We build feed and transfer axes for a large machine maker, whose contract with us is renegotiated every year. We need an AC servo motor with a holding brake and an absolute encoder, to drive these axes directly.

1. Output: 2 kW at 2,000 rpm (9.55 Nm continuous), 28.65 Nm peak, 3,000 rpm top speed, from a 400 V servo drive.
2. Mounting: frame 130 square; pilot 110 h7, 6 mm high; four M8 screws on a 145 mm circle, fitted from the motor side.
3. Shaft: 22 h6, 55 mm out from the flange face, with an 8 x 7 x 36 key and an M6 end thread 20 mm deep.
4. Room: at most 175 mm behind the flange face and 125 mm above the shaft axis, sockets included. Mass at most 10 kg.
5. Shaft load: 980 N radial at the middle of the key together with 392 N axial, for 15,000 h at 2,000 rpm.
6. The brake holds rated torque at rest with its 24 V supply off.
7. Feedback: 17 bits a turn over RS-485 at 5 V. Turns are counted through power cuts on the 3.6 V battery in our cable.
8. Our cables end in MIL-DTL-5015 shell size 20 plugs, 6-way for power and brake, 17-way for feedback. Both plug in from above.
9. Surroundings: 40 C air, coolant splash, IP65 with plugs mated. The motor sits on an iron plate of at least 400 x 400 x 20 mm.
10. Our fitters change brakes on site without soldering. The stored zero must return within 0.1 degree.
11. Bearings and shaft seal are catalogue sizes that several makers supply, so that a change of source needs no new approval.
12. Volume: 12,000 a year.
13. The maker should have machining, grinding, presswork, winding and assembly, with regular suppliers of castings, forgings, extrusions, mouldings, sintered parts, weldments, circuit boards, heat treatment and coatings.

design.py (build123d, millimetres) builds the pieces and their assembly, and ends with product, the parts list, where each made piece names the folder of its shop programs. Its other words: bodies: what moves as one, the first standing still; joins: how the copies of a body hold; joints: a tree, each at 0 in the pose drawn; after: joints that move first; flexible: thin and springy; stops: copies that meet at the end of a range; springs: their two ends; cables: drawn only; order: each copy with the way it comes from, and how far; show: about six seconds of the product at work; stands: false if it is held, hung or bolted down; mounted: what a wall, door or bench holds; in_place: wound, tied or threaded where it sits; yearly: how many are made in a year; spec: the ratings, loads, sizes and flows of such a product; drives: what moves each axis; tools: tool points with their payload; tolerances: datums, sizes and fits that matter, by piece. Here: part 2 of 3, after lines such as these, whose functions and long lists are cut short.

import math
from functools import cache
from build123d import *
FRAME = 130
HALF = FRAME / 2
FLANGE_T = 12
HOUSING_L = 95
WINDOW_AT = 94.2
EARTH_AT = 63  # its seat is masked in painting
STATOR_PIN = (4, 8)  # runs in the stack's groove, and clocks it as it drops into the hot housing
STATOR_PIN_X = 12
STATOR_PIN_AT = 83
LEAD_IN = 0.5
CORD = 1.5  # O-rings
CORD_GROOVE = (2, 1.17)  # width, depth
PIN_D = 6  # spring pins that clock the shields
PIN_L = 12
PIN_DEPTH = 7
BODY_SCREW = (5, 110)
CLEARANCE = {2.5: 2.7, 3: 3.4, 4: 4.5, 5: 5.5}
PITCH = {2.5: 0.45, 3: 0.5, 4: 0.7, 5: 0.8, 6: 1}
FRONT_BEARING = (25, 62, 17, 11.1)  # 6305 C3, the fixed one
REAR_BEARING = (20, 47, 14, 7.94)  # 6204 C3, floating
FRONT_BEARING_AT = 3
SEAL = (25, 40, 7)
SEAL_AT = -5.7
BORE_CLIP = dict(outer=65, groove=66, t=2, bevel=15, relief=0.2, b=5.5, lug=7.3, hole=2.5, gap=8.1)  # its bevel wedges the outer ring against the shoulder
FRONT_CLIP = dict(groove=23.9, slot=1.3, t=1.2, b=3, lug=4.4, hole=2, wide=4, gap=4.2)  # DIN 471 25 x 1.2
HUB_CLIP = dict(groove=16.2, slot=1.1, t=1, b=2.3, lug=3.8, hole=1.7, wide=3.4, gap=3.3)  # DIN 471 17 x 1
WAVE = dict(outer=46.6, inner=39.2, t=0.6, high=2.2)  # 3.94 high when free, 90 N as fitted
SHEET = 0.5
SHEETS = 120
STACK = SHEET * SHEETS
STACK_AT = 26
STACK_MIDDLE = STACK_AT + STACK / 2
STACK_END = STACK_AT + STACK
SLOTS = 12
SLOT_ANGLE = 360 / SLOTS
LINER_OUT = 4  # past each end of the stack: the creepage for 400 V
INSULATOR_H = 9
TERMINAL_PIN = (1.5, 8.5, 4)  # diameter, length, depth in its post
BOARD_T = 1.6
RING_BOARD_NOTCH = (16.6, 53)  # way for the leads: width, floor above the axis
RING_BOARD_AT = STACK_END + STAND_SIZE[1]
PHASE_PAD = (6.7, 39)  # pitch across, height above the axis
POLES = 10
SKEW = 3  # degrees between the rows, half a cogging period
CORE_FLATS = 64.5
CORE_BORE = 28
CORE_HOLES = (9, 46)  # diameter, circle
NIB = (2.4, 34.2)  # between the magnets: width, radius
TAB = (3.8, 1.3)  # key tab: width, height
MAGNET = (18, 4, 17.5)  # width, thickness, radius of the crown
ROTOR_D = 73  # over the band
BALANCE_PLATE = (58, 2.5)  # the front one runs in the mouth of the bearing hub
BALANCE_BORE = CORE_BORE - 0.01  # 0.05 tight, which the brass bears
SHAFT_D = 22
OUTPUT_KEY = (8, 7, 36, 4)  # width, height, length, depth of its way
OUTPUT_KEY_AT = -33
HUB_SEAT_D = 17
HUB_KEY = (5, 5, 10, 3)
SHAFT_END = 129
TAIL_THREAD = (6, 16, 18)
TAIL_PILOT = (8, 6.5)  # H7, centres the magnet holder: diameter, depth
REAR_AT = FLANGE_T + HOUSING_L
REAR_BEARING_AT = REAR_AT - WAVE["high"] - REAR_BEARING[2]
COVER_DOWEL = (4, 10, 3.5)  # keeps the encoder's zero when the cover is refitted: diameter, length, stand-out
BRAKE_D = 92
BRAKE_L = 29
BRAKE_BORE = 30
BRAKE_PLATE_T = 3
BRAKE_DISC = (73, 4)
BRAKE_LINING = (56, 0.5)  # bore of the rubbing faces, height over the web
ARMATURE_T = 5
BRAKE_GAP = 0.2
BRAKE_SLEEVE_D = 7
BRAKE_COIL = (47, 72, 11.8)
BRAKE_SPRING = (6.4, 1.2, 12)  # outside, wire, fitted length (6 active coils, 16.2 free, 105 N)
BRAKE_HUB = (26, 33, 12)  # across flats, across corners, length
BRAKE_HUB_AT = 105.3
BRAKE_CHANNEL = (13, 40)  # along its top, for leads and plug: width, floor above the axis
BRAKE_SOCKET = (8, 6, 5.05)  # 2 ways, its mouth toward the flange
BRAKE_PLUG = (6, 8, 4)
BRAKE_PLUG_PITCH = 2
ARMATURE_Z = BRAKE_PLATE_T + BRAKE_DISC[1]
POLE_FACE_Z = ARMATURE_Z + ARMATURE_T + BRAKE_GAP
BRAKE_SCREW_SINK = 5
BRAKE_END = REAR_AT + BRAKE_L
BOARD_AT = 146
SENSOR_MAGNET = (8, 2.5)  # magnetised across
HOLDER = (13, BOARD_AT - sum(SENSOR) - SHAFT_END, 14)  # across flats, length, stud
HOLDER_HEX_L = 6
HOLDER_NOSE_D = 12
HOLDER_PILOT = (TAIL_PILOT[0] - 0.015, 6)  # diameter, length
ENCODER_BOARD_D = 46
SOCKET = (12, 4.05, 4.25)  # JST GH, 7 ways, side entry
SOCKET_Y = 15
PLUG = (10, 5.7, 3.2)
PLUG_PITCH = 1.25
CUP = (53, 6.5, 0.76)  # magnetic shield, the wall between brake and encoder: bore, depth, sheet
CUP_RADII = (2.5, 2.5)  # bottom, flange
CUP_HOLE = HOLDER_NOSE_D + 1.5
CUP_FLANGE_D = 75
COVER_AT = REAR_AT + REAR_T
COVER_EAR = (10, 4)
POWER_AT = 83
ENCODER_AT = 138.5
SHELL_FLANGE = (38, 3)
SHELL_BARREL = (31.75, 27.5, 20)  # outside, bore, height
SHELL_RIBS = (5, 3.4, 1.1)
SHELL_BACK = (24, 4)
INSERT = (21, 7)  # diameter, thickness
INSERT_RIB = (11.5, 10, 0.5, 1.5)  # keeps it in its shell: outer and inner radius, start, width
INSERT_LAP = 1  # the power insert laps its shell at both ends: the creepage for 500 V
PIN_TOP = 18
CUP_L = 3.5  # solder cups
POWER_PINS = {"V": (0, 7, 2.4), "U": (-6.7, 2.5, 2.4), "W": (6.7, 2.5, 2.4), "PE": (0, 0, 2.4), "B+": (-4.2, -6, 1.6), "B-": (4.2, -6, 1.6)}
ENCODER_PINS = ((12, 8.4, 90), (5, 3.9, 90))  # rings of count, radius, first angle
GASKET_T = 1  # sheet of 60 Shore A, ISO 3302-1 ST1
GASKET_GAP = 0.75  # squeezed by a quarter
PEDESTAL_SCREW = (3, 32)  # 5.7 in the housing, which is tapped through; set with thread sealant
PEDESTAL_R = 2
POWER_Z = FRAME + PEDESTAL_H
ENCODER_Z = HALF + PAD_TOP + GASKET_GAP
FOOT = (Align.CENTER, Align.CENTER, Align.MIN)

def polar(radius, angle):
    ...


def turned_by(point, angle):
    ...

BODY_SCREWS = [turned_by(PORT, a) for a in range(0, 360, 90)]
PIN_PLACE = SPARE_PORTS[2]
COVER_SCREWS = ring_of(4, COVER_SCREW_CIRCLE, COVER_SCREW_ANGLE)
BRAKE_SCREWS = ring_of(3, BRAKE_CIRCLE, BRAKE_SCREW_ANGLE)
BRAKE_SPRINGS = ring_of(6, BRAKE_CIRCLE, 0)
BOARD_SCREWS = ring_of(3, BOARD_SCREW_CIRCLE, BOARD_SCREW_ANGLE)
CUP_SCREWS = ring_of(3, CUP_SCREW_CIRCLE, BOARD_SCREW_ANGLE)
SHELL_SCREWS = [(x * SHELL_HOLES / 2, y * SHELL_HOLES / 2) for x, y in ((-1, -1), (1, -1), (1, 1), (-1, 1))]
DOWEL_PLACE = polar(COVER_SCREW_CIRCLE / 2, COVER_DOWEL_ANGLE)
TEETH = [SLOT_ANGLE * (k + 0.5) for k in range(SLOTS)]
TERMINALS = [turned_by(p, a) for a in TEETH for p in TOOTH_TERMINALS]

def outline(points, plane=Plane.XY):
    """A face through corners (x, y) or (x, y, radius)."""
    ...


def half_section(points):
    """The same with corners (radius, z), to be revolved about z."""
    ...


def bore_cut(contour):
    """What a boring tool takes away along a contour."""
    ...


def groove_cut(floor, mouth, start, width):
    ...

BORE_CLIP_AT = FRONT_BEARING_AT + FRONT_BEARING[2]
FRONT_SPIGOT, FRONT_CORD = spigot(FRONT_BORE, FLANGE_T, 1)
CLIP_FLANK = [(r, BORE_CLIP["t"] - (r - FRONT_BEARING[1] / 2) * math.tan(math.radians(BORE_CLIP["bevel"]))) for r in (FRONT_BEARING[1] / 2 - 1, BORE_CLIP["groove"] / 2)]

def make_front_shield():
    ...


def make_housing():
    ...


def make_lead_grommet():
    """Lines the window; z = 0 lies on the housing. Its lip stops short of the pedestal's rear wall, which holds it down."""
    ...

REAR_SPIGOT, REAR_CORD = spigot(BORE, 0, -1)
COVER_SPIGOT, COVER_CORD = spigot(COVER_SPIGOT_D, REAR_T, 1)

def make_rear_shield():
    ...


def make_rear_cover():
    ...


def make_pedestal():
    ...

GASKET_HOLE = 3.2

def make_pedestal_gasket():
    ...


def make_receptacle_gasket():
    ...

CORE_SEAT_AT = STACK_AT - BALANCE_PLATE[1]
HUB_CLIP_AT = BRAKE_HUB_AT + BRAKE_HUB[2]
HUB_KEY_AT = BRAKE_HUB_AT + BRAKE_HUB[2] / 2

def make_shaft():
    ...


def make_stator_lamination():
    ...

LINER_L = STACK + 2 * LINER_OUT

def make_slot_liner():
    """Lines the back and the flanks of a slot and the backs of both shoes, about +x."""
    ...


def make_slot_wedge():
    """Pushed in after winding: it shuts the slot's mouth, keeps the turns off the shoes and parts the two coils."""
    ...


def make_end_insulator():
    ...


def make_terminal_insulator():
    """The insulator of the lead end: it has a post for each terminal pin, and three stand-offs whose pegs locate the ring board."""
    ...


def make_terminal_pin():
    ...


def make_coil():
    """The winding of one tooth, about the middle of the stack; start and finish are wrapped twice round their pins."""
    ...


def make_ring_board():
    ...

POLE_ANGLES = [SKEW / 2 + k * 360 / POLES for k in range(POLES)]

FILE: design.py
def rotor_corners():
    """The rim of the core: a flat for each magnet, and a nib between them."""
    half = 180 / POLES
    root = (CORE_FLATS / 2 - NIB[0] / 2 * polar(1, half)[1]) / polar(1, half)[0]
    nib = [(root, -NIB[0] / 2, 0.25), (NIB[1], -NIB[0] / 2, 0.3), (NIB[1], NIB[0] / 2, 0.3), (root, NIB[0] / 2, 0.25)]
    return [turned_by(p, a + half) for a in POLE_ANGLES for p in nib]


def make_rotor_lamination():
    with BuildPart() as lamination:
        with BuildSketch():
            add(outline(rotor_corners()))
            Circle(CORE_BORE / 2, mode=Mode.SUBTRACT)
            with Locations((CORE_BORE / 2, 0)):
                RectangleRounded(2 * TAB[1], TAB[0], 0.3)
            with PolarLocations(CORE_HOLES[1] / 2, POLES, SKEW / 2):
                Circle(CORE_HOLES[0] / 2, mode=Mode.SUBTRACT)
        extrude(amount=SHEET)
    return lamination.part


def make_magnet():
    """A loaf whose flat lies on x = 0."""
    width, thick, crown = MAGNET
    with BuildPart() as magnet:
        with BuildSketch():
            Rectangle(thick + 1, width, align=(Align.MIN, Align.CENTER))
            with Locations((thick - crown, 0)):
                Circle(crown, mode=Mode.INTERSECT)
        extrude(amount=STACK / 2)
    return magnet.part


def make_magnet_band():
    """Glass tape, drawn taut over the crowns of one row, filled with resin and turned round."""
    _, thick, crown = MAGNET
    corner = CORE_FLATS / 2 + thick - crown + crown / polar(1, 180 / POLES)[0]
    with BuildPart() as band:
        with BuildSketch():
            Circle(ROTOR_D / 2)
            add(outline([(*polar(corner, k * 360 / POLES), crown) for k in range(POLES)]), mode=Mode.SUBTRACT)
        extrude(amount=STACK / 2)
    return band.part


def make_balance_plate():
    with BuildPart() as plate:
        with BuildSketch():
            Circle(BALANCE_PLATE[0] / 2)
            Circle(BALANCE_BORE / 2, mode=Mode.SUBTRACT)
        extrude(amount=BALANCE_PLATE[1])
        chamfer(plate.edges().filter_by(GeomType.CIRCLE).group_by(Axis.Z)[0], 0.4)
    return plate.part


# ---------------------------------------------------------------- encoder


HOLDER_RELIEF = (0.7, 2)  # depth, width
MAGNET_POCKET_R = SENSOR_MAGNET[0] / 2 + 0.025
# from each end toward the hexagon
HOLDER_STUD = [
    (TAIL_THREAD[0] / 2 - 0.7, -HOLDER[2]), (TAIL_THREAD[0] / 2, 0.7 - HOLDER[2]), (TAIL_THREAD[0] / 2, -HOLDER_PILOT[1]), (HOLDER_PILOT[0] / 2 - 0.4, -HOLDER_PILOT[1]),
    (HOLDER_PILOT[0] / 2, 0.4 - HOLDER_PILOT[1]), (HOLDER_PILOT[0] / 2, 0), (HOLDER[0] / 2 - 0.3, 0), (HOLDER[0] / 2 + 1.2, 1.5),
]
HOLDER_NOSE = [(HOLDER_NOSE_D / 2 - LEAD_IN, HOLDER[1]), (HOLDER_NOSE_D / 2, HOLDER[1] - LEAD_IN), (HOLDER_NOSE_D / 2, HOLDER_HEX_L + 1), (HOLDER[0] / 2 + 1.2, HOLDER_HEX_L)]


def make_magnet_holder():
    """Brass, to keep the shaft's stray field off the sensor; its pilot centres it, and z = 0 lies on the end of the shaft."""
    (flats, length, stud), (deep, wide), pocket = HOLDER, HOLDER_RELIEF, MAGNET_POCKET_R
    with BuildPart() as holder:
        with BuildSketch(Plane.XY.offset(-stud)):
            RegularPolygon(flats / 2, 6, major_radius=False)
        extrude(amount=stud + length)
        revolve(half_section([
            (0, -stud), *HOLDER_STUD, *HOLDER_NOSE[::-1],
            (pocket + 0.3, length), (pocket, length - 0.3), (pocket, length - SENSOR_MAGNET[1]), (0, length - SENSOR_MAGNET[1]),
        ]), Axis.Z, mode=Mode.INTERSECT)
        revolve(groove_cut(TAIL_THREAD[0] / 2 - deep, flats, -HOLDER_PILOT[1] - wide, wide), Axis.Z, mode=Mode.SUBTRACT)
    return holder.part


def make_encoder_board():
    with BuildPart() as board:
        with BuildSketch():
            Circle(ENCODER_BOARD_D / 2)
            with Locations(*BOARD_SCREWS):
                Circle(CLEARANCE[2.5] / 2, mode=Mode.SUBTRACT)
        extrude(amount=BOARD_T)
    return board.part


def cup_faces(flange_r):
    """Inside and outside of the drawn cup, each from the axis to the rim."""
    (bore, depth, t), (bottom, flange) = CUP, CUP_RADII
    inside = [(0, depth), (bore / 2, depth, bottom), (bore / 2, 0, flange + t), (flange_r, 0)]
    outside = [(0, depth + t), (bore / 2 + t, depth + t, bottom + t), (bore / 2 + t, t, flange), (flange_r, t)]
    return inside, outside


def make_magnetic_shield():
    """Keeps the brake's field, heat and dust from the sensor; z = 0 lies on the ribs of the cover."""
    inside, outside = cup_faces(CUP_FLANGE_D / 2)
    with BuildPart() as cup:
        revolve(half_section(inside + outside[::-1]), Axis.Z)
        with Locations(*CUP_SCREWS):
            Hole(CLEARANCE[3] / 2)
        Hole(CUP_HOLE / 2)
    return cup.part


# ---------------------------------------------------------------- brake, bought complete (z = 0 on its mounting face)


BRAKE_OUTLET = (7, BRAKE_COIL[1] / 2 - 2)  # from the coil up to the socket: width, start above the axis


def brake_channel():
    with BuildSketch() as channel:
        with Locations((0, BRAKE_CHANNEL[1])):
            RectangleRounded(BRAKE_CHANNEL[0], 12, 2, align=(Align.CENTER, Align.MIN))
    return channel.sketch


def brake_ring(z, thick, diameter, holes):
    """The blank of plate and armature: clear of the hub, pierced at the sleeves, notched for the leads."""
    with BuildSketch(Plane.XY.offset(z)) as ring:
        Circle(diameter / 2)
        Circle(BRAKE_HUB[1] / 2 + 1.5, mode=Mode.SUBTRACT)
        with Locations(*BRAKE_SCREWS):
            Circle(holes / 2, mode=Mode.SUBTRACT)
        add(brake_channel(), mode=Mode.SUBTRACT)
    with BuildPart() as part:
        extrude(ring.sketch, amount=thick)
    return part.part


def make_brake_plate():
    with BuildPart() as plate:
        add(brake_ring(0, BRAKE_PLATE_T, BRAKE_D, CLEARANCE[4]))
    return plate.part


def make_brake_armature():
    with BuildPart() as armature:
        add(brake_ring(ARMATURE_Z, ARMATURE_T, BRAKE_D, BRAKE_SLEEVE_D + 0.15))
    return armature.part


def make_brake_sleeve():
    with BuildPart() as sleeve:
        Cylinder(BRAKE_SLEEVE_D / 2, POLE_FACE_Z - BRAKE_PLATE_T, align=FOOT)
        Hole(CLEARANCE[4] / 2)
    return sleeve.part


def make_brake_body():
    with BuildPart() as body:
        with Locations((0, 0, POLE_FACE_Z)):
            Cylinder(BRAKE_D / 2, BRAKE_L - POLE_FACE_Z, align=FOOT)
        chamfer(body.edges().group_by(Axis.Z)[-1], 1.5)
        Hole(BRAKE_BORE / 2)
        revolve(groove_cut(BRAKE_COIL[0] / 2, BRAKE_COIL[1] / 2, POLE_FACE_Z, BRAKE_COIL[2]), Axis.Z, mode=Mode.SUBTRACT)
        with Locations(*[(x, y, ARMATURE_Z + ARMATURE_T) for x, y in BRAKE_SPRINGS]):
            Cylinder(BRAKE_SPRING[0] / 2 + 0.2, BRAKE_SPRING[2], align=FOOT, mode=Mode.SUBTRACT)
        extrude(brake_channel(), amount=BRAKE_L, mode=Mode.SUBTRACT)
        with Locations((0, BRAKE_OUTLET[1], POLE_FACE_Z)):
            Box(BRAKE_OUTLET[0], BRAKE_D, BRAKE_COIL[2], align=(Align.CENTER, Align.MIN, Align.MIN), mode=Mode.SUBTRACT)
        with Locations((0, 0, BRAKE_L)):
            with Locations(*BRAKE_SCREWS):
                CounterBoreHole(CLEARANCE[4] / 2, 4, BRAKE_SCREW_SINK)
    return body.part


def make_brake_coil():
    with BuildPart() as coil:
        revolve(groove_cut(BRAKE_COIL[0] / 2, BRAKE_COIL[1] / 2, POLE_FACE_Z + 0.5, BRAKE_COIL[2] - 0.5), Axis.Z)
        with Locations((0, BRAKE_OUTLET[1], POLE_FACE_Z + 0.5)):  # its ends are potted up to the socket
            Box(BRAKE_OUTLET[0], BRAKE_CHANNEL[1] - BRAKE_OUTLET[1], BRAKE_COIL[2] - 0.5, align=(Align.CENTER, Align.MIN, Align.MIN))
    return coil.part


def make_brake_spring():
    outside, wire, length = BRAKE_SPRING
    with BuildPart() as spring:
        Cylinder(outside / 2, length, align=FOOT)
        Hole(outside / 2 - wire)
    return spring.part


def make_brake_disc():
    with BuildPart() as disc:
        with BuildSketch(Plane.XY.offset(BRAKE_PLATE_T)):
            Rectangle(BRAKE_HUB[0] + 0.08, BRAKE_HUB[0] + 0.08)
            Circle(BRAKE_HUB[1] / 2 + 0.5, mode=Mode.INTERSECT)
        square = extrude(amount=BRAKE_DISC[1], mode=Mode.PRIVATE)
        with Locations((0, 0, BRAKE_PLATE_T)):
            Cylinder(BRAKE_DISC[0] / 2, BRAKE_DISC[1], align=FOOT)
        with Locations((0, 0, BRAKE_PLATE_T), (0, 0, ARMATURE_Z)):
            Cylinder(BRAKE_LINING[0] / 2, 2 * BRAKE_LINING[1], mode=Mode.SUBTRACT)
        add(square, mode=Mode.SUBTRACT)
    return disc.part


def make_brake_hub():
    flats, corners, length = BRAKE_HUB
    with BuildPart() as hub:
        with BuildSketch():
            Rectangle(flats, flats)
            Circle(corners / 2, mode=Mode.INTERSECT)
        extrude(amount=length)
        chamfer(hub.edges().group_by(Axis.Z)[-1], LEAD_IN)
        with BuildSketch():
            Circle(HUB_SEAT_D / 2)
            Rectangle(HUB_SEAT_D / 2 + 2.3, HUB_KEY[0], align=(Align.MIN, Align.CENTER))
        extrude(amount=length, mode=Mode.SUBTRACT)
    return hub.part


# ---------------------------------------------------------------- receptacles and plugs, bought (z = 0 under the flange)

ENCODER_CONTACTS = [(*polar(r, first + k * 360 / n), 1.6) for n, r, first in ENCODER_PINS for k in range(n)]
CUP_END = -SHELL_BACK[1] - CUP_L


def make_receptacle_shell():
    (side, t), (outside, bore, high), (count, pitch, depth) = SHELL_FLANGE, SHELL_BARREL, SHELL_RIBS
    r, top, floor = outside / 2, t + high, INSERT[1] - SHELL_BACK[1]
    ribs = [p for z in (top - 2 - k * pitch for k in range(count)) for p in ((r, z), (r - depth, z - 0.6), (r - depth, z - 1.3), (r, z - 1.9))]
    with BuildPart() as shell:
        with BuildSketch():
            RectangleRounded(side, side, PEDESTAL_R)
            with Locations(*SHELL_SCREWS):
                Circle(GASKET_HOLE / 2, mode=Mode.SUBTRACT)
        extrude(amount=t)
        revolve(half_section([(0, top), (r - 0.4, top), (r, top - 0.4), *ribs, (r, 0), (SHELL_BACK[0] / 2, 0), (SHELL_BACK[0] / 2, -SHELL_BACK[1]), (0, -SHELL_BACK[1])]), Axis.Z)
        revolve(bore_cut([(bore / 2 + 0.4, top), (bore / 2, top - 0.4), (bore / 2, floor), (INSERT[0] / 2, floor), (INSERT[0] / 2, -SHELL_BACK[1])]), Axis.Z, mode=Mode.SUBTRACT)
        revolve(groove_cut(*INSERT_RIB), Axis.Z, mode=Mode.SUBTRACT)
        with Locations((0, -bore / 2, floor)):  # polarising key
            Box(2.4, 2.4, high - 2, align=FOOT)
    return shell.part


def insert_for(contacts, laps=()):
    with BuildPart() as insert:
        with Locations((0, 0, -SHELL_BACK[1])):
            Cylinder(INSERT[0] / 2, INSERT[1], align=FOOT)
        revolve(groove_cut(*INSERT_RIB), Axis.Z)
        for z in laps:
            with Locations((0, 0, z - SHELL_BACK[1])):
                Cylinder(SHELL_BACK[0] / 2, INSERT_LAP, align=FOOT)
        for x, y, d in contacts:
            with Locations((x, y)):
                add(contact(d), mode=Mode.SUBTRACT)
    return insert.part


@cache
def contact(d):
    """A pin with a round nose, a solder cup, and a collar that is moulded into the insert."""
    with BuildPart() as pin:
        revolve(half_section([(0, CUP_END + 2.5), (d / 2 - 0.15, CUP_END + 2.5), (d / 2 - 0.15, CUP_END), (d / 2 + 0.3, CUP_END), (d / 2 + 0.3, -SHELL_BACK[1]), (d / 2, -SHELL_BACK[1]), (d / 2, PIN_TOP, 0.4 * d), (0, PIN_TOP)]), Axis.Z)
        revolve(groove_cut(d / 4, d / 2 + 0.4, *INSERT_RIB[2:]), Axis.Z)
    return pin.part


def make_power_insert():
    return insert_for(POWER_PINS.values(), laps=(-INSERT_LAP, INSERT[1]))


def make_encoder_insert():
    return insert_for(ENCODER_CONTACTS)


def make_power_pin():
    return contact(POWER_PINS["U"][2])


def make_brake_pin():
    return contact(POWER_PINS["B+"][2])


def make_encoder_pin():
    return contact(ENCODER_CONTACTS[0][2])


LATCH = (1.4, 0.4)  # a plug's barb: length, height
SOCKET_WALL = (1, 0.5)  # back, floor


def wire_socket(size, plug):
    """Its mouth faces +y; a rib in the roof keys the plug, and a window takes its barb."""
    with BuildPart() as socket:
        Box(*size, align=FOOT)
        with Locations((0, SOCKET_WALL[0] - size[1] / 2, SOCKET_WALL[1])):
            Box(*plug, align=(Align.CENTER, Align.MIN, Align.MIN), mode=Mode.SUBTRACT)
        with Locations((0.3 * plug[0], 0, plug[2])):
            Box(0.8, size[1], 0.6, align=FOOT)
        with Locations((0, 0, plug[2])):
            Box(0.3 * plug[0] + 0.2, LATCH[0] + 0.1, size[2], align=FOOT, mode=Mode.SUBTRACT)
    return socket.part


def wire_plug(size, plug):
    """As it sits in its socket."""
    long, high = LATCH
    with BuildPart() as housing:
        with Locations((0, SOCKET_WALL[0] - size[1] / 2, SOCKET_WALL[1])):
            Box(*plug, align=(Align.CENTER, Align.MIN, Align.MIN))
        with Locations((0.3 * plug[0], 0, plug[2] - 0.1)):
            Box(1, size[1] + 0.2, 1, align=FOOT, mode=Mode.SUBTRACT)
        extrude(outline([(-long / 2, 0), (long / 2, 0), (long / 2, high)], Plane.YZ).moved(Pos(0, 0, SOCKET_WALL[1] + plug[2])), amount=0.15 * plug[0], both=True)
    return housing.part


def make_board_socket():
    return wire_socket(SOCKET, PLUG)


def make_harness_plug():
    return wire_plug(SOCKET, PLUG)


def make_brake_socket():
    return wire_socket(BRAKE_SOCKET, BRAKE_PLUG)


def make_brake_plug():
    return wire_plug(BRAKE_SOCKET, BRAKE_PLUG)


EARTH_TAG = (8, 0.8, 7, 12, 3.8)  # ring, thickness, start and end of the barrel, its diameter
LOCK_WASHERS = {3: (6.2, 3.1, 0.8), 4: (7.6, 4.1, 0.9)}  # DIN 127 B: outside, bore, thickness


def make_earth_terminal():
    ring, t, start, end, barrel = EARTH_TAG
    with BuildPart() as terminal:
        with BuildSketch():
            Circle(ring / 2)
            Rectangle(barrel, start + 1, align=(Align.CENTER, Align.MIN))
            Circle(4.3 / 2, mode=Mode.SUBTRACT)
        extrude(amount=t)
        with BuildSketch(Plane.XZ.offset(-start)):
            with Locations((0, barrel / 2)):
                Circle(barrel / 2)
                Circle(barrel / 2 - t + 0.1, mode=Mode.SUBTRACT)
        extrude(amount=start - end)
    return terminal.part


# ---------------------------------------------------------------- standard parts

SOCKET_HEADS = {3: (5.5, 3, 2.5), 4: (7, 4, 3), 5: (8.5, 5, 4)}  # ISO 4762: head, height, key
PAN_HEADS = {2.5: (5, 2.1), 3: (5.6, 2.4), 4: (8, 3.1)}  # ISO 7045: head, height


def cap_screw(d, length):
    head, high, key = SOCKET_HEADS[d]
    with BuildPart() as screw:
        revolve(half_section([(0, -length), (0.38 * d, -length), (d / 2, 0.12 * d - length), (d / 2, 0), (head / 2, 0), (head / 2, 0.9 * high), (head / 2 - 0.08 * d, high), (0, high)]), Axis.Z)
        with BuildSketch(Plane.XY.offset(high)):
            RegularPolygon(key / 2, 6, major_radius=False)
        extrude(amount=-0.55 * high, mode=Mode.SUBTRACT)
    return screw.part


def pan_screw(d, length):
    head, high = PAN_HEADS[d]
    with BuildPart() as screw:
        revolve(half_section([(0, -length), (0.38 * d, -length), (d / 2, 0.12 * d - length), (d / 2, 0), (head / 2, 0), (head / 2, high, 0.55 * high), (0, high)]), Axis.Z)
        with BuildSketch(Plane.XY.offset(high)):
            Rectangle(0.55 * head, 0.12 * head)
            Rectangle(0.12 * head, 0.55 * head)
        extrude(amount=-0.55 * high, mode=Mode.SUBTRACT)
    return screw.part


def race_radius(size):
    return (size[0] + 0.32 * (size[1] - size[0])) / 2


def ball_circle(size):
    return (size[0] + size[1]) / 4


def inner_ring(size):
    with BuildPart() as ring:
        revolve(groove_cut(size[0] / 2, race_radius(size), 0, size[2]), Axis.Z)
        chamfer(ring.edges().filter_by(GeomType.CIRCLE).group_by(SortBy.RADIUS)[0], 0.6)
        with Locations((0, 0, size[2] / 2)):
            Torus(ball_circle(size), size[3] / 2 + 0.04, mode=Mode.SUBTRACT)
    return ring.part


def outer_ring(size):
    """With the track of its balls, and the seals, which stand back from the faces."""
    a, b, c, w = race_radius(size) + 0.3, size[1] / 2 - 4, size[1] / 2, size[2]
    with BuildPart() as ring:
        revolve(half_section([(a, 0.4), (b, 0.4), (b, 0), (c - 0.6, 0), (c, 0.6), (c, w - 0.6), (c - 0.6, w), (b, w), (b, w - 0.4), (a, w - 0.4)]), Axis.Z)
        with Locations((0, 0, w / 2)):
            Torus(ball_circle(size), size[3] / 2)
    return ring.part


def make_shaft_seal():
    """Its air side, with a dust lip, lies on z = 0."""
    r, h, w = SEAL[0] / 2, (SEAL[1] - SEAL[0]) / 2, SEAL[2]
    case = [(0.62, 0.12), (0.68, 0), (0.93, 0), (1, 0.1), (1, 0.9), (0.93, 1), (0.76, 1), (0.72, 0.95), (0.72, 0.32)]
    lips = [(0.3, 0.32), (0.25, 0.42), (0.3, 0.56), (0.4, 0.6), (0.4, 0.72), (0.3, 0.76), (0.36, 0.88), (0.23, 0.95), (0, 0.72), (0.2, 0.28), (0, 0.1), (0, 0.04), (0.25, 0.02), (0.32, 0.12)]
    with BuildPart() as seal:
        revolve(half_section([(r + a * h, b * w) for a, b in case] + [(r + a * w, b * w) for a, b in lips]), Axis.Z)
    return seal.part


def o_ring(groove_r):
    """As it lies on the floor of its groove."""
    with BuildPart() as ring:
        Torus(groove_r + CORD / 2, CORD / 2)
    return ring.part


def make_bore_circlip():
    c = BORE_CLIP
    outer = c["outer"] / 2
    reach, across = outer - c["lug"] + c["hole"], c["gap"] / 2 + c["hole"]
    turn = math.asin(across / reach)
    with BuildPart() as ring:
        with BuildSketch() as flat:
            Circle(outer + c["b"])
            with Locations((0, -0.2 * c["b"])):
                Circle(outer - 0.8 * c["b"], mode=Mode.SUBTRACT)
            with Locations(Rot(0, 0, math.degrees(turn))):
                with Locations((-c["gap"] / 4, -outer)):
                    Rectangle(2 * c["hole"] + c["gap"] / 2, 2 * c["lug"])
            mirror(about=Plane.YZ)
            Circle(outer, mode=Mode.INTERSECT)
            Rectangle(c["gap"], 2 * outer, align=(Align.CENTER, Align.MAX), mode=Mode.SUBTRACT)
            fillet(flat.vertices(), 0.2 * c["b"])
            with Locations(*[(side * across, -reach * math.cos(turn)) for side in (-1, 1)]):
                Circle(c["hole"] / 2, mode=Mode.SUBTRACT)
        extrude(amount=c["t"])
        revolve(half_section([*CLIP_FLANK, (CLIP_FLANK[1][0], 2 * c["t"])]), Axis.Z, mode=Mode.SUBTRACT)
    return ring.part


def shaft_circlip(c):
    inner, across = c["groove"] / 2, c["gap"] / 2 + c["wide"] / 2
    down = math.sqrt((inner + c["lug"] - c["hole"]) ** 2 - across**2)
    with BuildPart() as ring:
        with BuildSketch() as flat:
            with Locations((0, 0.2 * c["b"])):
                Circle(inner + 0.8 * c["b"])
            with Locations((-across, -0.6 * inner), (across, -0.6 * inner)):
                Rectangle(c["wide"], inner + c["lug"], align=(Align.CENTER, Align.MAX))
            Circle(inner + c["lug"], mode=Mode.INTERSECT)
            Circle(inner, mode=Mode.SUBTRACT)
            Rectangle(c["gap"], inner + 2 * c["lug"], align=(Align.CENTER, Align.MAX), mode=Mode.SUBTRACT)
            fillet(flat.vertices(), 0.15 * c["b"])
            with Locations((-across, -down), (across, -down)):
                Circle(c["hole"] / 2, mode=Mode.SUBTRACT)
        extrude(amount=c["t"])
    return ring.part


def make_wave_washer():
    def rim(radius):
        wave = (WAVE["high"] - WAVE["t"]) / 2
        return Edge.make_spline([(*polar(radius, a), wave + polar(wave, 3 * a)[0]) for a in range(0, 360, 10)], periodic=True)

    with BuildPart() as washer:
        extrude(Face.make_surface_from_curves(rim(WAVE["inner"] / 2), rim(WAVE["outer"] / 2)), amount=WAVE["t"], dir=(0, 0, 1))
    return washer.part


def parallel_key(width, high, length, _):
    """It stands on x = 0, along z."""
    with BuildPart() as key:
        with BuildSketch(Plane.YZ):
            SlotOverall(length, width, rotation=90)
        extrude(amount=high)
        chamfer(key.faces().sort_by(Axis.X)[0].edges() + key.faces().sort_by(Axis.X)[-1].edges(), 0.3)
    return key.part


def spring_pin(d, length):
    with BuildPart() as pin:
        Cylinder(d / 2, length, align=FOOT)
        chamfer(pin.edges().filter_by(GeomType.CIRCLE), 0.1 * d)
        Hole(0.3 * d)
        Box(0.12 * d, d, length, align=(Align.CENTER, Align.MIN, Align.MIN), mode=Mode.SUBTRACT)
    return pin.part


def dowel(d, length):
    with BuildPart() as pin:
        Cylinder(d / 2, length, align=FOOT)
        chamfer(pin.edges().filter_by(GeomType.CIRCLE), 0.1 * d)
    return pin.part


def lock_washer(outside, bore, t):
    with BuildPart() as washer:
        Cylinder(outside / 2, t, align=FOOT)
        Hole(bore / 2)
        with Locations(Location((outside / 2, 0, t / 2), (30, 0, 0))):
            Box(outside / 2, 0.3, 4 * t, mode=Mode.SUBTRACT)
    return washer.part


def make_sensor_magnet():
    with BuildPart() as magnet:
        Cylinder(SENSOR_MAGNET[0] / 2, SENSOR_MAGNET[1], align=FOOT)
        chamfer(magnet.edges().filter_by(GeomType.CIRCLE), 0.2)
    return magnet.part


# ---------------------------------------------------------------- places

AXIS = Plane(origin=(0, 0, HALF), x_dir=(-1, 0, 0), z_dir=(0, 1, 0)).location
OVER = Rot(180, 0, 0)
POWER = Pos(0, POWER_AT, POWER_Z)
ENCODER = Pos(0, ENCODER_AT, ENCODER_Z)
BRAKE_SOCKET_AT = BRAKE_END - BRAKE_SOCKET[1] / 2
SHEETS_AT = [STACK_AT + k * SHEET for k in range(SHEETS)]
MAGNET_ROWS = ((STACK_AT, SKEW / 2), (STACK_MIDDLE, -SKEW / 2))
MAGNET_PLACES = [(z, skew + k * 360 / POLES) for z, skew in MAGNET_ROWS for k in range(POLES)]


def at(station, place=(0, 0), turn=0):
    """A place along the shaft."""
    return AXIS * Pos(*place, station) * Rot(0, 0, turn)


def point(station, x=0, y=0):
    return [round(-x, 3), round(station, 3), round(HALF + y, 3)]


if __name__ == "__main__":
    stator_lamination, rotor_lamination, liner, wedge, coil = make_stator_lamination(), make_rotor_lamination(), make_slot_liner(), make_slot_wedge(), make_coil()
    terminal_pin, in_channel = make_terminal_pin(), at(BRAKE_SOCKET_AT, (0, BRAKE_CHANNEL[1])) * Rot(-90, 0, 0)
    magnet, band, plate, shield_pin = make_magnet(), make_magnet_band(), make_balance_plate(), spring_pin(PIN_D, PIN_L)
    sleeve, spring, shell, shell_gasket = make_brake_sleeve(), make_brake_spring(), make_receptacle_shell(), make_receptacle_gasket()
    power_pin, brake_pin, encoder_pin = make_power_pin(), make_brake_pin(), make_encoder_pin()
    body_screw, brake_screw, cover_screw, pedestal_screw = cap_screw(*BODY_SCREW), cap_screw(4, 30), cap_screw(4, 10), cap_screw(*PEDESTAL_SCREW)
    board_screw, shield_screw, receptacle_screw, pedestal_washer = pan_screw(2.5, 6), pan_screw(3, 6), pan_screw(3, 10), lock_washer(*LOCK_WASHERS[3])
    assembly = Compound(children=[
        at(0) * make_front_shield(),  # Front shield-1
        at(FLANGE_T) * make_housing(),  # Housing-1
        at(REAR_AT) * make_rear_shield(),  # Rear shield-1
        at(COVER_AT) * make_rear_cover(),  # Rear cover-1
        *[at(z, PIN_PLACE) * shield_pin for z in (FLANGE_T - PIN_DEPTH, COVER_AT - PIN_L)],  # Spring pin

        at(COVER_AT + COVER_DOWEL[2] - COVER_DOWEL[1], DOWEL_PLACE) * dowel(*COVER_DOWEL[:2]),  # Cover dowel-1
        *[at(COVER_AT, p) * body_screw for p in BODY_SCREWS],  # Body screw
        *[at(COVER_AT + COVER_EAR[1], p) * cover_screw for p in COVER_SCREWS],  # Cover screw
        at(FRONT_CORD[1] + CORD_GROOVE[0] / 2) * o_ring(FRONT_CORD[0]),  # Front O-ring-1
        at(REAR_AT + REAR_CORD[1] + CORD_GROOVE[0] / 2) * o_ring(REAR_CORD[0]),  # Rear O-ring-1
        at(REAR_AT + COVER_CORD[1] + CORD_GROOVE[0] / 2) * o_ring(COVER_CORD[0]),  # Cover O-ring-1
        at(SEAL_AT) * make_shaft_seal(),  # Shaft seal-1
        at(FRONT_BEARING_AT) * outer_ring(FRONT_BEARING),  # Front bearing outer ring-1
        at(FRONT_BEARING_AT) * inner_ring(FRONT_BEARING),  # Front bearing inner ring-1
        at(BORE_CLIP_AT) * make_bore_circlip(),  # Bore circlip-1
        at(FRONT_BEARING_AT - FRONT_CLIP["t"]) * shaft_circlip(FRONT_CLIP),  # Bearing circlip-1
        at(REAR_BEARING_AT) * outer_ring(REAR_BEARING),  # Rear bearing outer ring-1
        at(REAR_BEARING_AT) * inner_ring(REAR_BEARING),  # Rear bearing inner ring-1
        at(REAR_AT - WAVE["high"]) * make_wave_washer(),  # Wave washer-1
        *[at(z, turn=TEETH[0]) * stator_lamination for z in SHEETS_AT],  # Stator lamination
        Pos(-STATOR_PIN_X, STATOR_PIN_AT, FRAME - STATOR_PIN[1]) * dowel(*STATOR_PIN),  # Stator pin-1
        *[at(STACK_AT - LINER_OUT, turn=a - SLOT_ANGLE / 2) * liner for a in TEETH],  # Slot liner
        *[at(STACK_AT - LINER_OUT, turn=a - SLOT_ANGLE / 2) * wedge for a in TEETH],  # Slot wedge
        at(STACK_AT, turn=TEETH[0]) * OVER * make_end_insulator(),  # End insulator-1
        at(STACK_END, turn=TEETH[0]) * make_terminal_insulator(),  # Terminal insulator-1
        *[at(STACK_END + INSULATOR_H - TERMINAL_PIN[2], p) * terminal_pin for p in TERMINALS],  # Terminal pin
        *[at(STACK_MIDDLE, turn=a) * coil for a in TEETH],  # Coil
        at(RING_BOARD_AT) * make_ring_board(),  # Ring board-1
        at(0) * make_shaft(),  # Shaft-1
        at(OUTPUT_KEY_AT, (SHAFT_D / 2 - OUTPUT_KEY[3], 0)) * parallel_key(*OUTPUT_KEY),  # Output key-1
        *[at(z) * plate for z in (CORE_SEAT_AT, STACK_END)],  # Balance plate
        *[at(z) * rotor_lamination for z in SHEETS_AT[:SHEETS // 2]],  # Rotor lamination
        *[at(z + SHEET) * OVER * rotor_lamination for z in SHEETS_AT[SHEETS // 2:]],  # Rotor lamination
        *[at(z, turn=angle) * Pos(CORE_FLATS / 2, 0, 0) * magnet for z, angle in MAGNET_PLACES],  # Rotor magnet
        *[at(z, turn=skew) * band for z, skew in MAGNET_ROWS],  # Magnet band
        at(HUB_KEY_AT, (HUB_SEAT_D / 2 - HUB_KEY[3], 0)) * parallel_key(*HUB_KEY),  # Hub key-1
        at(BRAKE_HUB_AT) * make_brake_hub(),  # Brake hub-1
        at(HUB_CLIP_AT) * shaft_circlip(HUB_CLIP),  # Hub circlip-1
        at(REAR_AT) * make_brake_plate(),  # Brake plate-1
        at(REAR_AT) * make_brake_disc(),  # Brake disc-1
        at(REAR_AT) * make_brake_armature(),  # Brake armature-1
        at(REAR_AT) * make_brake_body(),  # Brake body-1
        at(REAR_AT) * make_brake_coil(),  # Brake coil-1
        in_channel * make_brake_socket(),  # Brake socket-1
        in_channel * make_brake_plug(),  # Brake plug-1
        *[at(REAR_AT + BRAKE_PLATE_T, p) * sleeve for p in BRAKE_SCREWS],  # Brake sleeve
        *[at(REAR_AT + ARMATURE_Z + ARMATURE_T, p) * spring for p in BRAKE_SPRINGS],  # Brake spring
        *[at(BRAKE_END - BRAKE_SCREW_SINK, p) * brake_screw for p in BRAKE_SCREWS],  # Brake screw
        at(SHAFT_END) * make_magnet_holder(),  # Magnet holder-1
        at(SHAFT_END + HOLDER[1] - SENSOR_MAGNET[1]) * make_sensor_magnet(),  # Encoder magnet-1
        at(BOARD_AT) * make_encoder_board(),  # Encoder board-1
        at(BOARD_AT + BOARD_T, (0, SOCKET_Y)) * make_board_socket(),  # Board socket-1
        at(BOARD_AT + BOARD_T, (0, SOCKET_Y)) * make_harness_plug(),  # Harness plug-1
        *[at(BOARD_AT, p) * OVER * board_screw for p in BOARD_SCREWS],  # Board screw
        at(BOARD_AT, turn=180) * OVER * make_magnetic_shield(),  # Magnetic shield-1
        *[at(BOARD_AT - CUP[2], p) * OVER * shield_screw for p in CUP_SCREWS],  # Shield screw
        Pos(0, EARTH_AT, FRAME) * make_earth_terminal(),  # Earth terminal-1
        Pos(0, EARTH_AT, FRAME + EARTH_TAG[1]) * lock_washer(*LOCK_WASHERS[4]),  # Earth washer-1
        Pos(0, EARTH_AT, FRAME + EARTH_TAG[1] + LOCK_WASHERS[4][2]) * pan_screw(4, 6),  # Earth screw-1
        Pos(0, WINDOW_AT, FRAME) * make_lead_grommet(),  # Lead grommet-1
        Pos(0, POWER_AT, FRAME + (GASKET_GAP - GASKET_T) / 2) * make_pedestal_gasket(),  # Pedestal gasket-1
        Pos(0, POWER_AT, FRAME) * make_pedestal(),  # Pedestal-1
        *[place * Pos(0, 0, -(GASKET_GAP + GASKET_T) / 2) * shell_gasket for place in (POWER, ENCODER)],  # Receptacle gasket
        POWER * shell,  # Power receptacle-1
        POWER * make_power_insert(),  # Power insert-1
        *[POWER * Pos(*POWER_PINS[name][:2]) * power_pin for name in ("U", "V", "W", "PE")],  # Power pin
        *[POWER * Pos(*POWER_PINS[name][:2]) * brake_pin for name in ("B+", "B-")],  # Brake pin
        *[POWER * Pos(x, y, SHELL_FLANGE[1]) * pedestal_washer for x, y in SHELL_SCREWS],  # Pedestal washer
        *[POWER * Pos(x, y, SHELL_FLANGE[1] + LOCK_WASHERS[3][2]) * pedestal_screw for x, y in SHELL_SCREWS],  # Pedestal screw
        ENCODER * shell,  # Encoder receptacle-1
        ENCODER * make_encoder_insert(),  # Encoder insert-1
        *[ENCODER * Pos(x, y) * encoder_pin for x, y, _ in ENCODER_CONTACTS],  # Encoder pin
        *[ENCODER * Pos(x, y, SHELL_FLANGE[1]) * receptacle_screw for x, y in SHELL_SCREWS],  # Receptacle screw
    ])


# ---------------------------------------------------------------- product


def copies(name, count, first=1):
    return [f"{name}-{k}" for k in range(first, first + count)]


def tapped(places, size, start, end):
    return [{"male": False, "d": size, "pitch": PITCH[size], "from": [x, y, start], "to": [x, y, end]} for x, y in places]


def sized(*rounds):
    """Limits of diameters about a piece's axis, each given as diameter, z, band."""
    return {"features": [{"at": [0, 0, z], "d": d, "size": band} for d, z, band in rounds]}


def put(names, way, travel):
    return {"put": [names] if isinstance(names, str) else names, "from": way, "travel": travel}


def stacked(sheets):
    return [{"put": sheets[:1]}, *[put(name, REAR, 5) for name in sheets[1:]]]


def outward(angle):
    x, y = polar(1, angle)
    return [round(-x, 4), 0, round(y, 4)]


def lead(d, colour, *stations):
    return {"d": d, "finish": colour, "through": [["frame", list(place), list(way)] for place, way in stations]}


REAR, FRONT, ABOVE, KEY_SIDE = [0, 1, 0], [0, -1, 0], [0, 0, 1], [-1, 0, 0]
BLACK = "#2b2c2e paint"
BRAKE = "spring-applied servo holding brake 12 N m, 24 V 13.4 W, class F, 92 x 29, with a 2-way socket"
BEARING_6305 = "deep groove ball bearing 6305-2RZ C3, 25 x 62 x 17, C 22.5 kN, sealed without contact, polyurea grease for 150 C"
BEARING_6204 = "deep groove ball bearing 6204-2RZ C3, 20 x 47 x 14, C 12.7 kN, sealed without contact, polyurea grease for 150 C"
POWER_RECEPTACLE = "box receptacle, MIL-DTL-5015 style, shell 20, 6 pins, 500 V 23 A, IP65 mated"
ENCODER_RECEPTACLE = "box receptacle, MIL-DTL-5015 style, shell 20, 17 pins, 200 V 5 A, IP65 mated"
STATOR_SHEETS, ROTOR_SHEETS = copies("Stator lamination", SHEETS), copies("Rotor lamination", SHEETS)
MAGNETS, COILS, LINERS = copies("Rotor magnet", 2 * POLES), copies("Coil", SLOTS), copies("Slot liner", SLOTS)
WEDGES, TERMINAL_PINS = copies("Slot wedge", SLOTS), copies("Terminal pin", 2 * SLOTS)
ROTOR_PACKS = {"front pack": ROTOR_SHEETS[:SHEETS // 2], "rear pack": ROTOR_SHEETS[SHEETS // 2:]}
BRAKE_PARTS = ["Brake plate-1", "Brake disc-1", "Brake armature-1", "Brake body-1", "Brake coil-1", "Brake socket-1", *copies("Brake sleeve", 3), *copies("Brake spring", 6)]


POWER_LEAD_D, BRAKE_LEAD_D, ENCODER_LEAD_D = 1.8, 1.4, 1.1
LOOP_R = 5.6  # a turn of slack in the pedestal lets the power receptacle be lifted and soldered
LOOP_AT = 91.1
LOOP_Z = FRAME + EARTH_TAG[4] / 2
LEAD_RISE_AT = 98.3  # where the leads pass the grommet
BRAKE_LEAD_X = PHASE_PAD[0] / 2  # between the phase leads


def power_cup(name, way=ABOVE):
    x, y, _ = POWER_PINS[name]
    return (x, POWER_AT + y, POWER_Z + CUP_END), way


def slack(x, shift, station, way, quarters):
    """An upright loop from its lowest point, which drifts sideways to pass itself."""
    turns = [polar(1, 90 * k) for k in range(quarters + 1)]
    return [
        ([round(v, 2) for v in (x + shift * min(k, 4) / 4, station + way * LOOP_R * s, LOOP_Z + LOOP_R * (1 - c))], (0, way * round(c), round(s)))
        for k, (c, s) in enumerate(turns)
    ]


def past_board(x, station):
    """Up behind the ring board, and forward through its notch to the grommet."""
    return [((x, station, HALF + RING_BOARD_NOTCH[1] - 0.5), ABOVE), ((x, LEAD_RISE_AT, LOOP_Z - (LEAD_RISE_AT - LOOP_AT)), ABOVE)]


def phase_lead(name, side, colour):
    x, y = side * PHASE_PAD[0], RING_BOARD_AT + BOARD_T + 1.2
    rise = [((x, y, HALF + PHASE_PAD[1]), ABOVE), *past_board(x, y)]
    if side:
        return lead(POWER_LEAD_D, colour, *rise, *slack(x, 2 * side, LOOP_AT, -1, 5), power_cup(name, [-0.4 * side, 0, 0.9]))
    return lead(POWER_LEAD_D, colour, *rise, *slack(-0.9, POWER_LEAD_D, LOOP_AT, -1, 5), power_cup(name, [0, 0.8, 0.6]))


def earth_lead(colour):
    barrel = ((0, EARTH_AT + EARTH_TAG[3], LOOP_Z), REAR)
    return lead(POWER_LEAD_D, colour, barrel, *slack(0, 2.8, POWER_AT - LOOP_R, 1, 5), power_cup("PE", [-0.5, 0, 0.85]))


def brake_lead(name, side, colour):
    x, z, cup = side * BRAKE_LEAD_X, HALF + BRAKE_CHANNEL[1] + SOCKET_WALL[1] + BRAKE_PLUG[2] / 2, power_cup(name)
    plug, behind_board, turn = BRAKE_END - SOCKET_WALL[0] - BRAKE_PLUG[1], RING_BOARD_AT + BOARD_T + 1.4, 5.2
    return lead(
        BRAKE_LEAD_D, colour, ((side * BRAKE_PLUG_PITCH / 2, plug, z), FRONT), ((x, COVER_AT, z), FRONT), ((x, behind_board + turn, z), FRONT), ((x, behind_board, z + turn), ABOVE),
        *past_board(x, behind_board), *slack(x, 1.5 * side, LOOP_AT, -1, 4), ((x + 1.5 * side, cup[0][1] + 8, LOOP_Z), FRONT), cup,
    )


def encoder_lead(way, pin, colour):
    """From the plug up behind the magnetic shield's flange; both ends are fixed in the cover."""
    x, y, _ = ENCODER_CONTACTS[pin]
    start = point(BOARD_AT + BOARD_T + SOCKET_WALL[1] + PLUG[2] / 2, (3 - way) * PLUG_PITCH, SOCKET_Y + SOCKET_WALL[0] - SOCKET[1] / 2 + PLUG[1])
    return lead(ENCODER_LEAD_D, colour, (start, ABOVE), ([*start[:2], HALF + CUP_FLANGE_D / 2 - 1], ABOVE), ((x, ENCODER_AT + y, ENCODER_Z + CUP_END), ABOVE))


product = {
    "name": "AC servo motor, frame 130, 2 kW, with brake and absolute encoder",
    "yearly": 12000,
    "pieces": {
        # Painted black in its dish and on its edges, with only the flange face and the pilot bright
        "Front shield": {"folder": "front_shield", "material": "aluminium A380", "finish": "aluminium", "inside": BLACK},
        "Housing": {"folder": "housing", "material": "aluminium 6063-T6", "finish": BLACK},
        "Rear shield": {"folder": "rear_shield", "material": "aluminium A380", "finish": BLACK},
        "Rear cover": {"folder": "rear_cover", "material": "aluminium A380", "finish": BLACK},
        "Pedestal": {"folder": "pedestal", "material": "aluminium A380", "finish": BLACK},
        "Pedestal gasket": {"folder": "pedestal_gasket", "material": "rubber NBR", "finish": "black rubber"},
        "Lead grommet": {"folder": "lead_grommet", "material": "silicone", "finish": "black rubber"},
        "Receptacle gasket": {"folder": "receptacle_gasket", "material": "rubber NBR", "finish": "black rubber"},
        "Shaft": {"folder": "shaft", "material": "steel C45", "finish": "bright steel", "threads": tapped([(0, 0)], TAIL_THREAD[0], SHAFT_END - TAIL_PILOT[1], SHAFT_END - TAIL_THREAD[1])},
        "Stator lamination": {"folder": "stator_lamination", "material": "electrical steel M400-50A", "finish": "steel"},
        "Rotor lamination": {"folder": "rotor_lamination", "material": "electrical steel M400-50A", "finish": "steel"},
        # It is pinched together to go in, and springs open against the slot.
        "Slot liner": {"folder": "slot_liner", "material": "PET", "finish": "white plastic", "flexible": True},
        "Slot wedge": {"folder": "slot_wedge", "material": "PPS-GF40", "finish": "#8a6f45 plastic"},
        "End insulator": {"folder": "end_insulator", "material": "PPS-GF40", "finish": "#8a6f45 plastic"},
        "Terminal insulator": {"folder": "terminal_insulator", "material": "PPS-GF40", "finish": "#8a6f45 plastic"},
        "Ring board": {"folder": "ring_board", "material": "FR4", "finish": "green"},
        "Balance plate": {"folder": "balance_plate", "material": "brass C360", "finish": "brass"},
        "Magnet holder": {"folder": "magnet_holder", "material": "brass C360", "finish": "brass", "threads": [{"male": True, "d": TAIL_THREAD[0], "pitch": 1, "from": [0, 0, -HOLDER_PILOT[1] - HOLDER_RELIEF[1]], "to": [0, 0, -HOLDER[2]]}]},
        "Encoder board": {"folder": "encoder_board", "material": "FR4", "finish": "green"},
        "Magnetic shield": {"folder": "magnetic_shield", "material": "steel DC01", "finish": "zinc steel"},
        # Wire and tape are bought on reels; the maker winds the coils and bands in place
        "Coil": {"bought": "enamelled copper wire 1.0, class H, 50 turns wound on the tooth, 400 V 6 A", "material": "copper", "finish": "copper", "grams": 62},
        "Terminal pin": {"bought": "bobbin terminal pin 1.5 x 8.5, tinned, pointed, knurled shank", "material": "brass", "finish": "tin", "grams": 0.12},
        "Rotor magnet": {"bought": "neodymium loaf magnet N42SH 18 x 4 x 30, nickel plated", "material": "neodymium", "finish": "nickel", "grams": 13},
        "Magnet band": {"bought": "glass banding tape 30 wide, resin filled", "material": "glass fibre", "finish": "#c9b97a plastic", "grams": 6},
        "Encoder magnet": {"bought": "neodymium disc magnet N35SH 8 x 2.5, diametrally magnetised, 150 C, nickel plated", "material": "neodymium", "finish": "nickel", "grams": 0.9},
        "Front bearing outer ring": {"bought": BEARING_6305, "material": "bearing steel 100Cr6", "finish": "steel", "grams": 165},
        "Front bearing inner ring": {"bought": BEARING_6305, "material": "bearing steel 100Cr6", "finish": "steel", "grams": 65},
        "Rear bearing outer ring": {"bought": BEARING_6204, "material": "bearing steel 100Cr6", "finish": "steel", "grams": 74},
        "Rear bearing inner ring": {"bought": BEARING_6204, "material": "bearing steel 100Cr6", "finish": "steel", "grams": 32},
        "Shaft seal": {"bought": "rotary shaft seal 25 x 40 x 7, type AS, FKM", "material": "rubber FKM", "finish": "#7a4232 rubber", "grams": 11.8},
        "Front O-ring": {"bought": "ORING 116x1.5", "material": "rubber NBR"},
        "Rear O-ring": {"bought": "ORING 117x1.5", "material": "rubber NBR"},
        "Cover O-ring": {"bought": "ORING 99x1.5", "material": "rubber NBR"},
        "Bore circlip": {"bought": "bevelled bore circlip 62 x 2, 15 degrees, takes up end play", "material": "spring steel", "finish": "blackened spring steel", "grams": 12, "flexible": True},
        "Bearing circlip": {"bought": "shaft circlip DIN 471 25 x 1.2, groove 23.9 x 1.3", "material": "spring steel", "finish": "blackened spring steel", "grams": 1.8, "flexible": True},
        "Hub circlip": {"bought": "shaft circlip DIN 471 17 x 1, groove 16.2 x 1.1", "material": "spring steel", "finish": "blackened spring steel", "grams": 0.8, "flexible": True},
        "Wave washer": {"bought": "wave spring washer for bearing 6204, 46.6 x 39.2 x 0.6, 90 N", "material": "spring steel", "finish": "bright steel", "grams": 2.3, "flexible": True},
        "Output key": {"bought": "parallel key DIN6885 A 8 x 7 x 36, steel C45", "material": "steel C45", "finish": "bright steel", "grams": 15},
        "Hub key": {"bought": "parallel key DIN6885 A 5 x 5 x 10, steel C45", "material": "steel C45", "finish": "bright steel", "grams": 1.7},
        "Spring pin": {"bought": "slotted spring pin ISO 8752 6 x 12, heavy duty", "material": "spring steel", "finish": "oiled spring steel", "grams": 1.6},
        "Stator pin": {"bought": "ISO2338 4x8"},
        "Cover dowel": {"bought": "ISO2338 4x10"},
        "Brake hub": {"bought": "square brake hub 26, bore 17 H7 with keyway", "material": "sintered steel", "finish": "steel", "grams": 40},
        "Brake plate": {"bought": BRAKE, "material": "steel C45", "finish": "nitrided grey steel", "grams": 130},
        "Brake disc": {"bought": BRAKE, "material": "friction lining", "finish": "#4a3a2c plastic", "grams": 27},
        "Brake armature": {"bought": BRAKE, "material": "mild steel S235", "finish": "nitrided grey steel", "grams": 212},
        "Brake body": {"bought": BRAKE, "material": "mild steel S235", "finish": "zinc steel", "grams": 515},
        "Brake coil": {"bought": BRAKE, "material": "copper, potted", "finish": "copper", "grams": 150},
        "Brake sleeve": {"bought": BRAKE, "material": "stainless steel 303", "finish": "steel", "grams": 1.6},
        "Brake spring": {"bought": BRAKE, "material": "spring steel", "finish": "blackened spring steel", "grams": 1.1},
        "Brake socket": {"bought": BRAKE, "material": "PPS", "finish": "white plastic", "grams": 0.3},
        "Brake plug": {"bought": "keyed latching crimp plug, 2 ways, pitch 2, 125 V 3 A, 150 C", "material": "PPS", "finish": "white plastic", "grams": 0.3},
        # The shells are black with a conductive zinc-nickel plate.
        "Power receptacle": {"bought": POWER_RECEPTACLE, "material": "aluminium", "finish": BLACK, "grams": 20},
        "Power insert": {"bought": POWER_RECEPTACLE, "material": "bakelite", "finish": "black plastic", "grams": 3},
        "Power pin": {"bought": POWER_RECEPTACLE, "material": "brass", "finish": "silver", "grams": 1},
        "Brake pin": {"bought": POWER_RECEPTACLE, "material": "brass", "finish": "silver", "grams": 0.5},
        "Encoder receptacle": {"bought": ENCODER_RECEPTACLE, "material": "aluminium", "finish": BLACK, "grams": 20},
        "Encoder insert": {"bought": ENCODER_RECEPTACLE, "material": "bakelite", "finish": "black plastic", "grams": 3},
        "Encoder pin": {"bought": ENCODER_RECEPTACLE, "material": "brass", "finish": "silver", "grams": 0.4},
        "Board socket": {"bought": "keyed board socket JST GH, 7 ways, 50 V 1 A, 105 C", "material": "PA6", "finish": "white plastic", "grams": 0.3},
        "Harness plug": {"bought": "keyed crimp plug JST GH, 7 ways, 50 V 1 A, 105 C", "material": "PBT", "finish": "white plastic", "grams": 0.2},
        "Earth terminal": {"bought": "bare ring terminal 0.5 to 1.5 mm2, M4", "material": "copper", "finish": "tin", "grams": 0.7},
        "Earth washer": {"bought": "spring lock washer M4, DIN 127 B, 4.1 x 7.6 x 0.9", "material": "zinc steel", "finish": "zinc steel", "grams": 0.2},
        "Pedestal washer": {"bought": "spring lock washer M3, DIN 127 B, 3.1 x 6.2 x 0.8", "material": "spring steel", "finish": "blackened spring steel", "grams": 0.1},
        # Screws without a lock washer are set with thread-locking compound.
        "Earth screw": {"bought": "ISO7045 M4x6"},
        "Body screw": {"bought": "ISO4762 M5x110", "finish": "blackened steel"},
        "Brake screw": {"bought": "ISO4762 M4x30", "finish": "blackened steel"},
        "Cover screw": {"bought": "ISO4762 M4x10", "finish": "blackened steel"},
        "Pedestal screw": {"bought": "ISO4762 M3x32", "finish": "blackened steel"},
        "Receptacle screw": {"bought": "ISO7045 M3x10", "finish": "zinc steel"},
        "Board screw": {"bought": "ISO7045 M2.5x6", "finish": "stainless steel"},
        "Shield screw": {"bought": "ISO7045 M3x6", "finish": "zinc steel"},
    },
    "bodies": {
        "frame": ["Front shield-1"],
        "rotor": [
            "Shaft-1", "Output key-1", *copies("Balance plate", 2), *ROTOR_SHEETS, *MAGNETS, *copies("Magnet band", 2), "Front bearing inner ring-1", "Rear bearing inner ring-1",
            "Bearing circlip-1", "Hub key-1", "Brake hub-1", "Hub circlip-1", "Brake disc-1", "Magnet holder-1", "Encoder magnet-1",
        ],
        "armature": ["Brake armature-1"],
    },
    "joins": [
        # The strip carries a bonding varnish. The sheets are stacked on a mandrel and baked under pressure into packs, which are shrunk in or pressed on as one.
        *[[a, b, "glue"] for pack in (STATOR_SHEETS, *ROTOR_PACKS.values()) for a, b in zip(pack, pack[1:])],
        *[[sheet, "Housing-1", "press"] for sheet in STATOR_SHEETS],
        *[[name, "Shaft-1", "press"] for name in (*ROTOR_SHEETS, *copies("Balance plate", 2), "Front bearing inner ring-1", "Rear bearing inner ring-1", "Output key-1", "Hub key-1")],
        # A magnet is bonded to all sheets under it, and a band to all magnets of its row
        *[[name, ROTOR_SHEETS[SHEETS // 4 + k // POLES * SHEETS // 2], "glue"] for k, name in enumerate(MAGNETS)],
        ["Magnet band-1", MAGNETS[0], "glue"], ["Magnet band-2", MAGNETS[POLES], "glue"],
        *[[name, "Terminal insulator-1", "glue"] for name in COILS], *[[a, b, "glue"] for a, b in (*zip(LINERS, COILS), *zip(WEDGES, LINERS))],
        *[[name, "Terminal insulator-1", "press"] for name in TERMINAL_PINS],
        *[[name, other, "solder"] for k, name in enumerate(TERMINAL_PINS) for other in (COILS[k // 2], "Ring board-1")],
        ["Front bearing outer ring-1", "Front shield-1", "press"], ["Shaft seal-1", "Front shield-1", "press"],
        ["Spring pin-1", "Front shield-1", "press"], ["Spring pin-2", "Rear shield-1", "press"], ["Cover dowel-1", "Rear shield-1", "press"],
        ["Stator pin-1", "Housing-1", "press"], ["Lead grommet-1", "Housing-1", "press"],
        ["Encoder magnet-1", "Magnet holder-1", "glue"],
        ["Magnet holder-1", "Shaft-1", "glue"],  # thread-locking compound, since the shaft reverses
        ["Board socket-1", "Encoder board-1", "solder"], ["Harness plug-1", "Board socket-1", "snap"], ["Brake plug-1", "Brake socket-1", "snap"],
    ],
    "joints": [
        {"name": "shaft", "type": "hinge", "on": "frame", "moves": "rotor", "at": point(0), "axis": FRONT, "after": {"brake release": BRAKE_GAP}},
        {"name": "brake release", "type": "slide", "on": "frame", "moves": "armature", "at": point(REAR_AT + ARMATURE_Z), "axis": REAR, "range": [0, BRAKE_GAP]},
    ],
    "stops": [
        {"joint": "brake release", "at": 0, "between": ["Brake armature-1", "Brake disc-1"]},
        {"joint": "brake release", "at": BRAKE_GAP, "between": ["Brake armature-1", "Brake body-1"]},
    ],
    "springs": [
        {"copy": name, "from": ["armature", point(REAR_AT + ARMATURE_Z + ARMATURE_T, *p)], "to": ["frame", point(REAR_AT + ARMATURE_Z + ARMATURE_T + BRAKE_SPRING[2], *p)]}
        for name, p in zip(copies("Brake spring", 6), BRAKE_SPRINGS)
    ],
    # 1.6 N m/A: 6 A rated at 2000 rpm, 18 A peak, 3000 rpm at most. The brake's own coil frees it against 630 N of springs.
    "drives": [{"joint": "shaft", "by": ["Coil-1", "Rotor magnet-1"], "rated": 9.55, "peak": 28.65, "speed": 18000, "brake": True}],
    "tools": [{"on": "Shaft-1", "at": point(OUTPUT_KEY_AT), "payload_kg": 100}],
    # Rails, all from the servo drive in its cabinet, which also holds the fuses, the overload trip and the stop circuit (torque off, brake relay):
    #   U, V, W   400 V, 6 A rated, 18 A peak   power pins 1 to 3, leads of 1 mm2 in FEP (19 A) to the ring board, 12 coils in star
    #   PE        power pin 4, lead of 1 mm2 to the earth screw in the housing; pedestal and receptacle are bonded to it by their bare rails
    #   brake     24 V 0.56 A from the brake relay with its varistor, brake pins 1 and 2, leads of 0.35 mm2 in FEP (600 V) to the plug on the brake
    #   encoder   5 V 0.1 A, 0 V, RS-485 pair, 3.6 V battery pair and screen, seven leads of 0.14 mm2 to the plug on the board
    # Each solder cup has a shrink sleeve, which is not drawn
    "cables": [
        phase_lead("U", -1, "red plastic"), phase_lead("V", 0, "white plastic"), phase_lead("W", 1, "black plastic"), earth_lead("green plastic"),
        brake_lead("B+", -1, "yellow plastic"), brake_lead("B-", 1, "blue plastic"),
        *[encoder_lead(way, pin, f"{colour} plastic") for way, (pin, colour) in enumerate(zip((2, 13, 1, 0, 11, 16, 10), ("red", "black", "blue", "violet", "brown", "white", "grey")))],
    ],
    "order": [
        {"group": "stator pack", "steps": stacked(STATOR_SHEETS)},
        {"group": "terminals", "steps": [{"put": ["Terminal insulator-1"]}, put(TERMINAL_PINS, REAR, 10)]},
        # The winder wraps each coil's ends on their pins. With board and phase leads soldered, the stator is dipped in varnish and baked.
        {"group": "stator", "steps": [
            {"put": ["@stator pack"]}, put(LINERS, REAR, LINER_L + 5), put("End insulator-1", FRONT, 10), put("@terminals", REAR, 10),
            {"put": COILS, "in_place": "wound"}, put(WEDGES, FRONT, LINER_L + 10), put("Ring board-1", REAR, 10),
        ]},
        # While the housing's rear is open, the phase leads and the brake's pair are laid through the grommet; the brake's plug hangs out behind.
        {"group": "wound housing", "steps": [{"put": ["Housing-1"]}, put("Stator pin-1", ABOVE, 10), put("@stator", REAR, HOUSING_L), put("Lead grommet-1", ABOVE, 10)]},
        *[{"group": name, "steps": stacked(sheets)} for name, sheets in ROTOR_PACKS.items()],
        {"group": "rotor", "steps": [
            {"put": ["Shaft-1"]}, *[put(name, REAR, SHAFT_END - CORE_SEAT_AT + 5) for name in ("Balance plate-1", "@front pack", "@rear pack")],
            put("Balance plate-2", REAR, 50), *[put(name, outward(angle), 10) for name, (_, angle) in zip(MAGNETS, MAGNET_PLACES)],
            {"put": ["Magnet band-1"], "in_place": "wound"}, {"put": ["Magnet band-2"], "in_place": "wound"},
            put(["Rear bearing inner ring-1", "Rear bearing outer ring-1"], REAR, 45), put("Hub key-1", KEY_SIDE, 10),
        ]},
        {"put": ["Front shield-1"]},
        put(["Front bearing outer ring-1", "Front bearing inner ring-1"], REAR, 25), put("Bore circlip-1", REAR, 10), put("Spring pin-1", REAR, 15), put("Front O-ring-1", REAR, 15),
        put("@rotor", REAR, 85), put("Bearing circlip-1", FRONT, 65),
        put("@wound housing", REAR, 125),
        {"group": "rear end", "steps": [
            {"put": ["Rear shield-1"]}, put("Spring pin-2", REAR, 15), put("Cover dowel-1", REAR, 15), put("Rear O-ring-1", FRONT, 20), put("Cover O-ring-1", REAR, 10),
        ]},
        # The brake's plug passes the shield's slot as the shield goes on. O-rings are fitted greased.
        put("@rear end", REAR, 45), put(copies("Body screw", 4), REAR, BODY_SCREW[1] + 5),
        put("Wave washer-1", REAR, 30), put("Brake hub-1", REAR, 30), put("Hub circlip-1", REAR, 15),
        put(BRAKE_PARTS, REAR, 30), put(copies("Brake screw", 3), REAR, 40), {"put": ["Brake plug-1"], "path": [[0, -6, 0], [0, 0, 20]]},
        put("Magnet holder-1", REAR, 20), put("Encoder magnet-1", REAR, 10),
        # The encoder is built into the cover on the bench, and no lead ties the cover to the motor. Its zero and its calibration are stored in the final test.
        {"group": "encoder board", "steps": [{"put": ["Encoder board-1"]}, put("Board socket-1", REAR, 5), put("Harness plug-1", ABOVE, 10)]},
        {"group": "cover", "steps": [
            {"put": ["Rear cover-1"]}, put("Receptacle gasket-2", ABOVE, 10),
            put(["Encoder receptacle-1", "Encoder insert-1", *copies("Encoder pin", len(ENCODER_CONTACTS))], ABOVE, 20), put(copies("Receptacle screw", 4), ABOVE, 30),
            put("@encoder board", FRONT, 45), put(copies("Board screw", 3), FRONT, 45), put("Magnetic shield-1", FRONT, 45), put(copies("Shield screw", 3), FRONT, 45),
        ]},
        put("@cover", REAR, 45), put(copies("Cover screw", 4), REAR, 50),
        put("Earth terminal-1", ABOVE, 10), put("Earth washer-1", ABOVE, 10), put("Earth screw-1", ABOVE, 10),
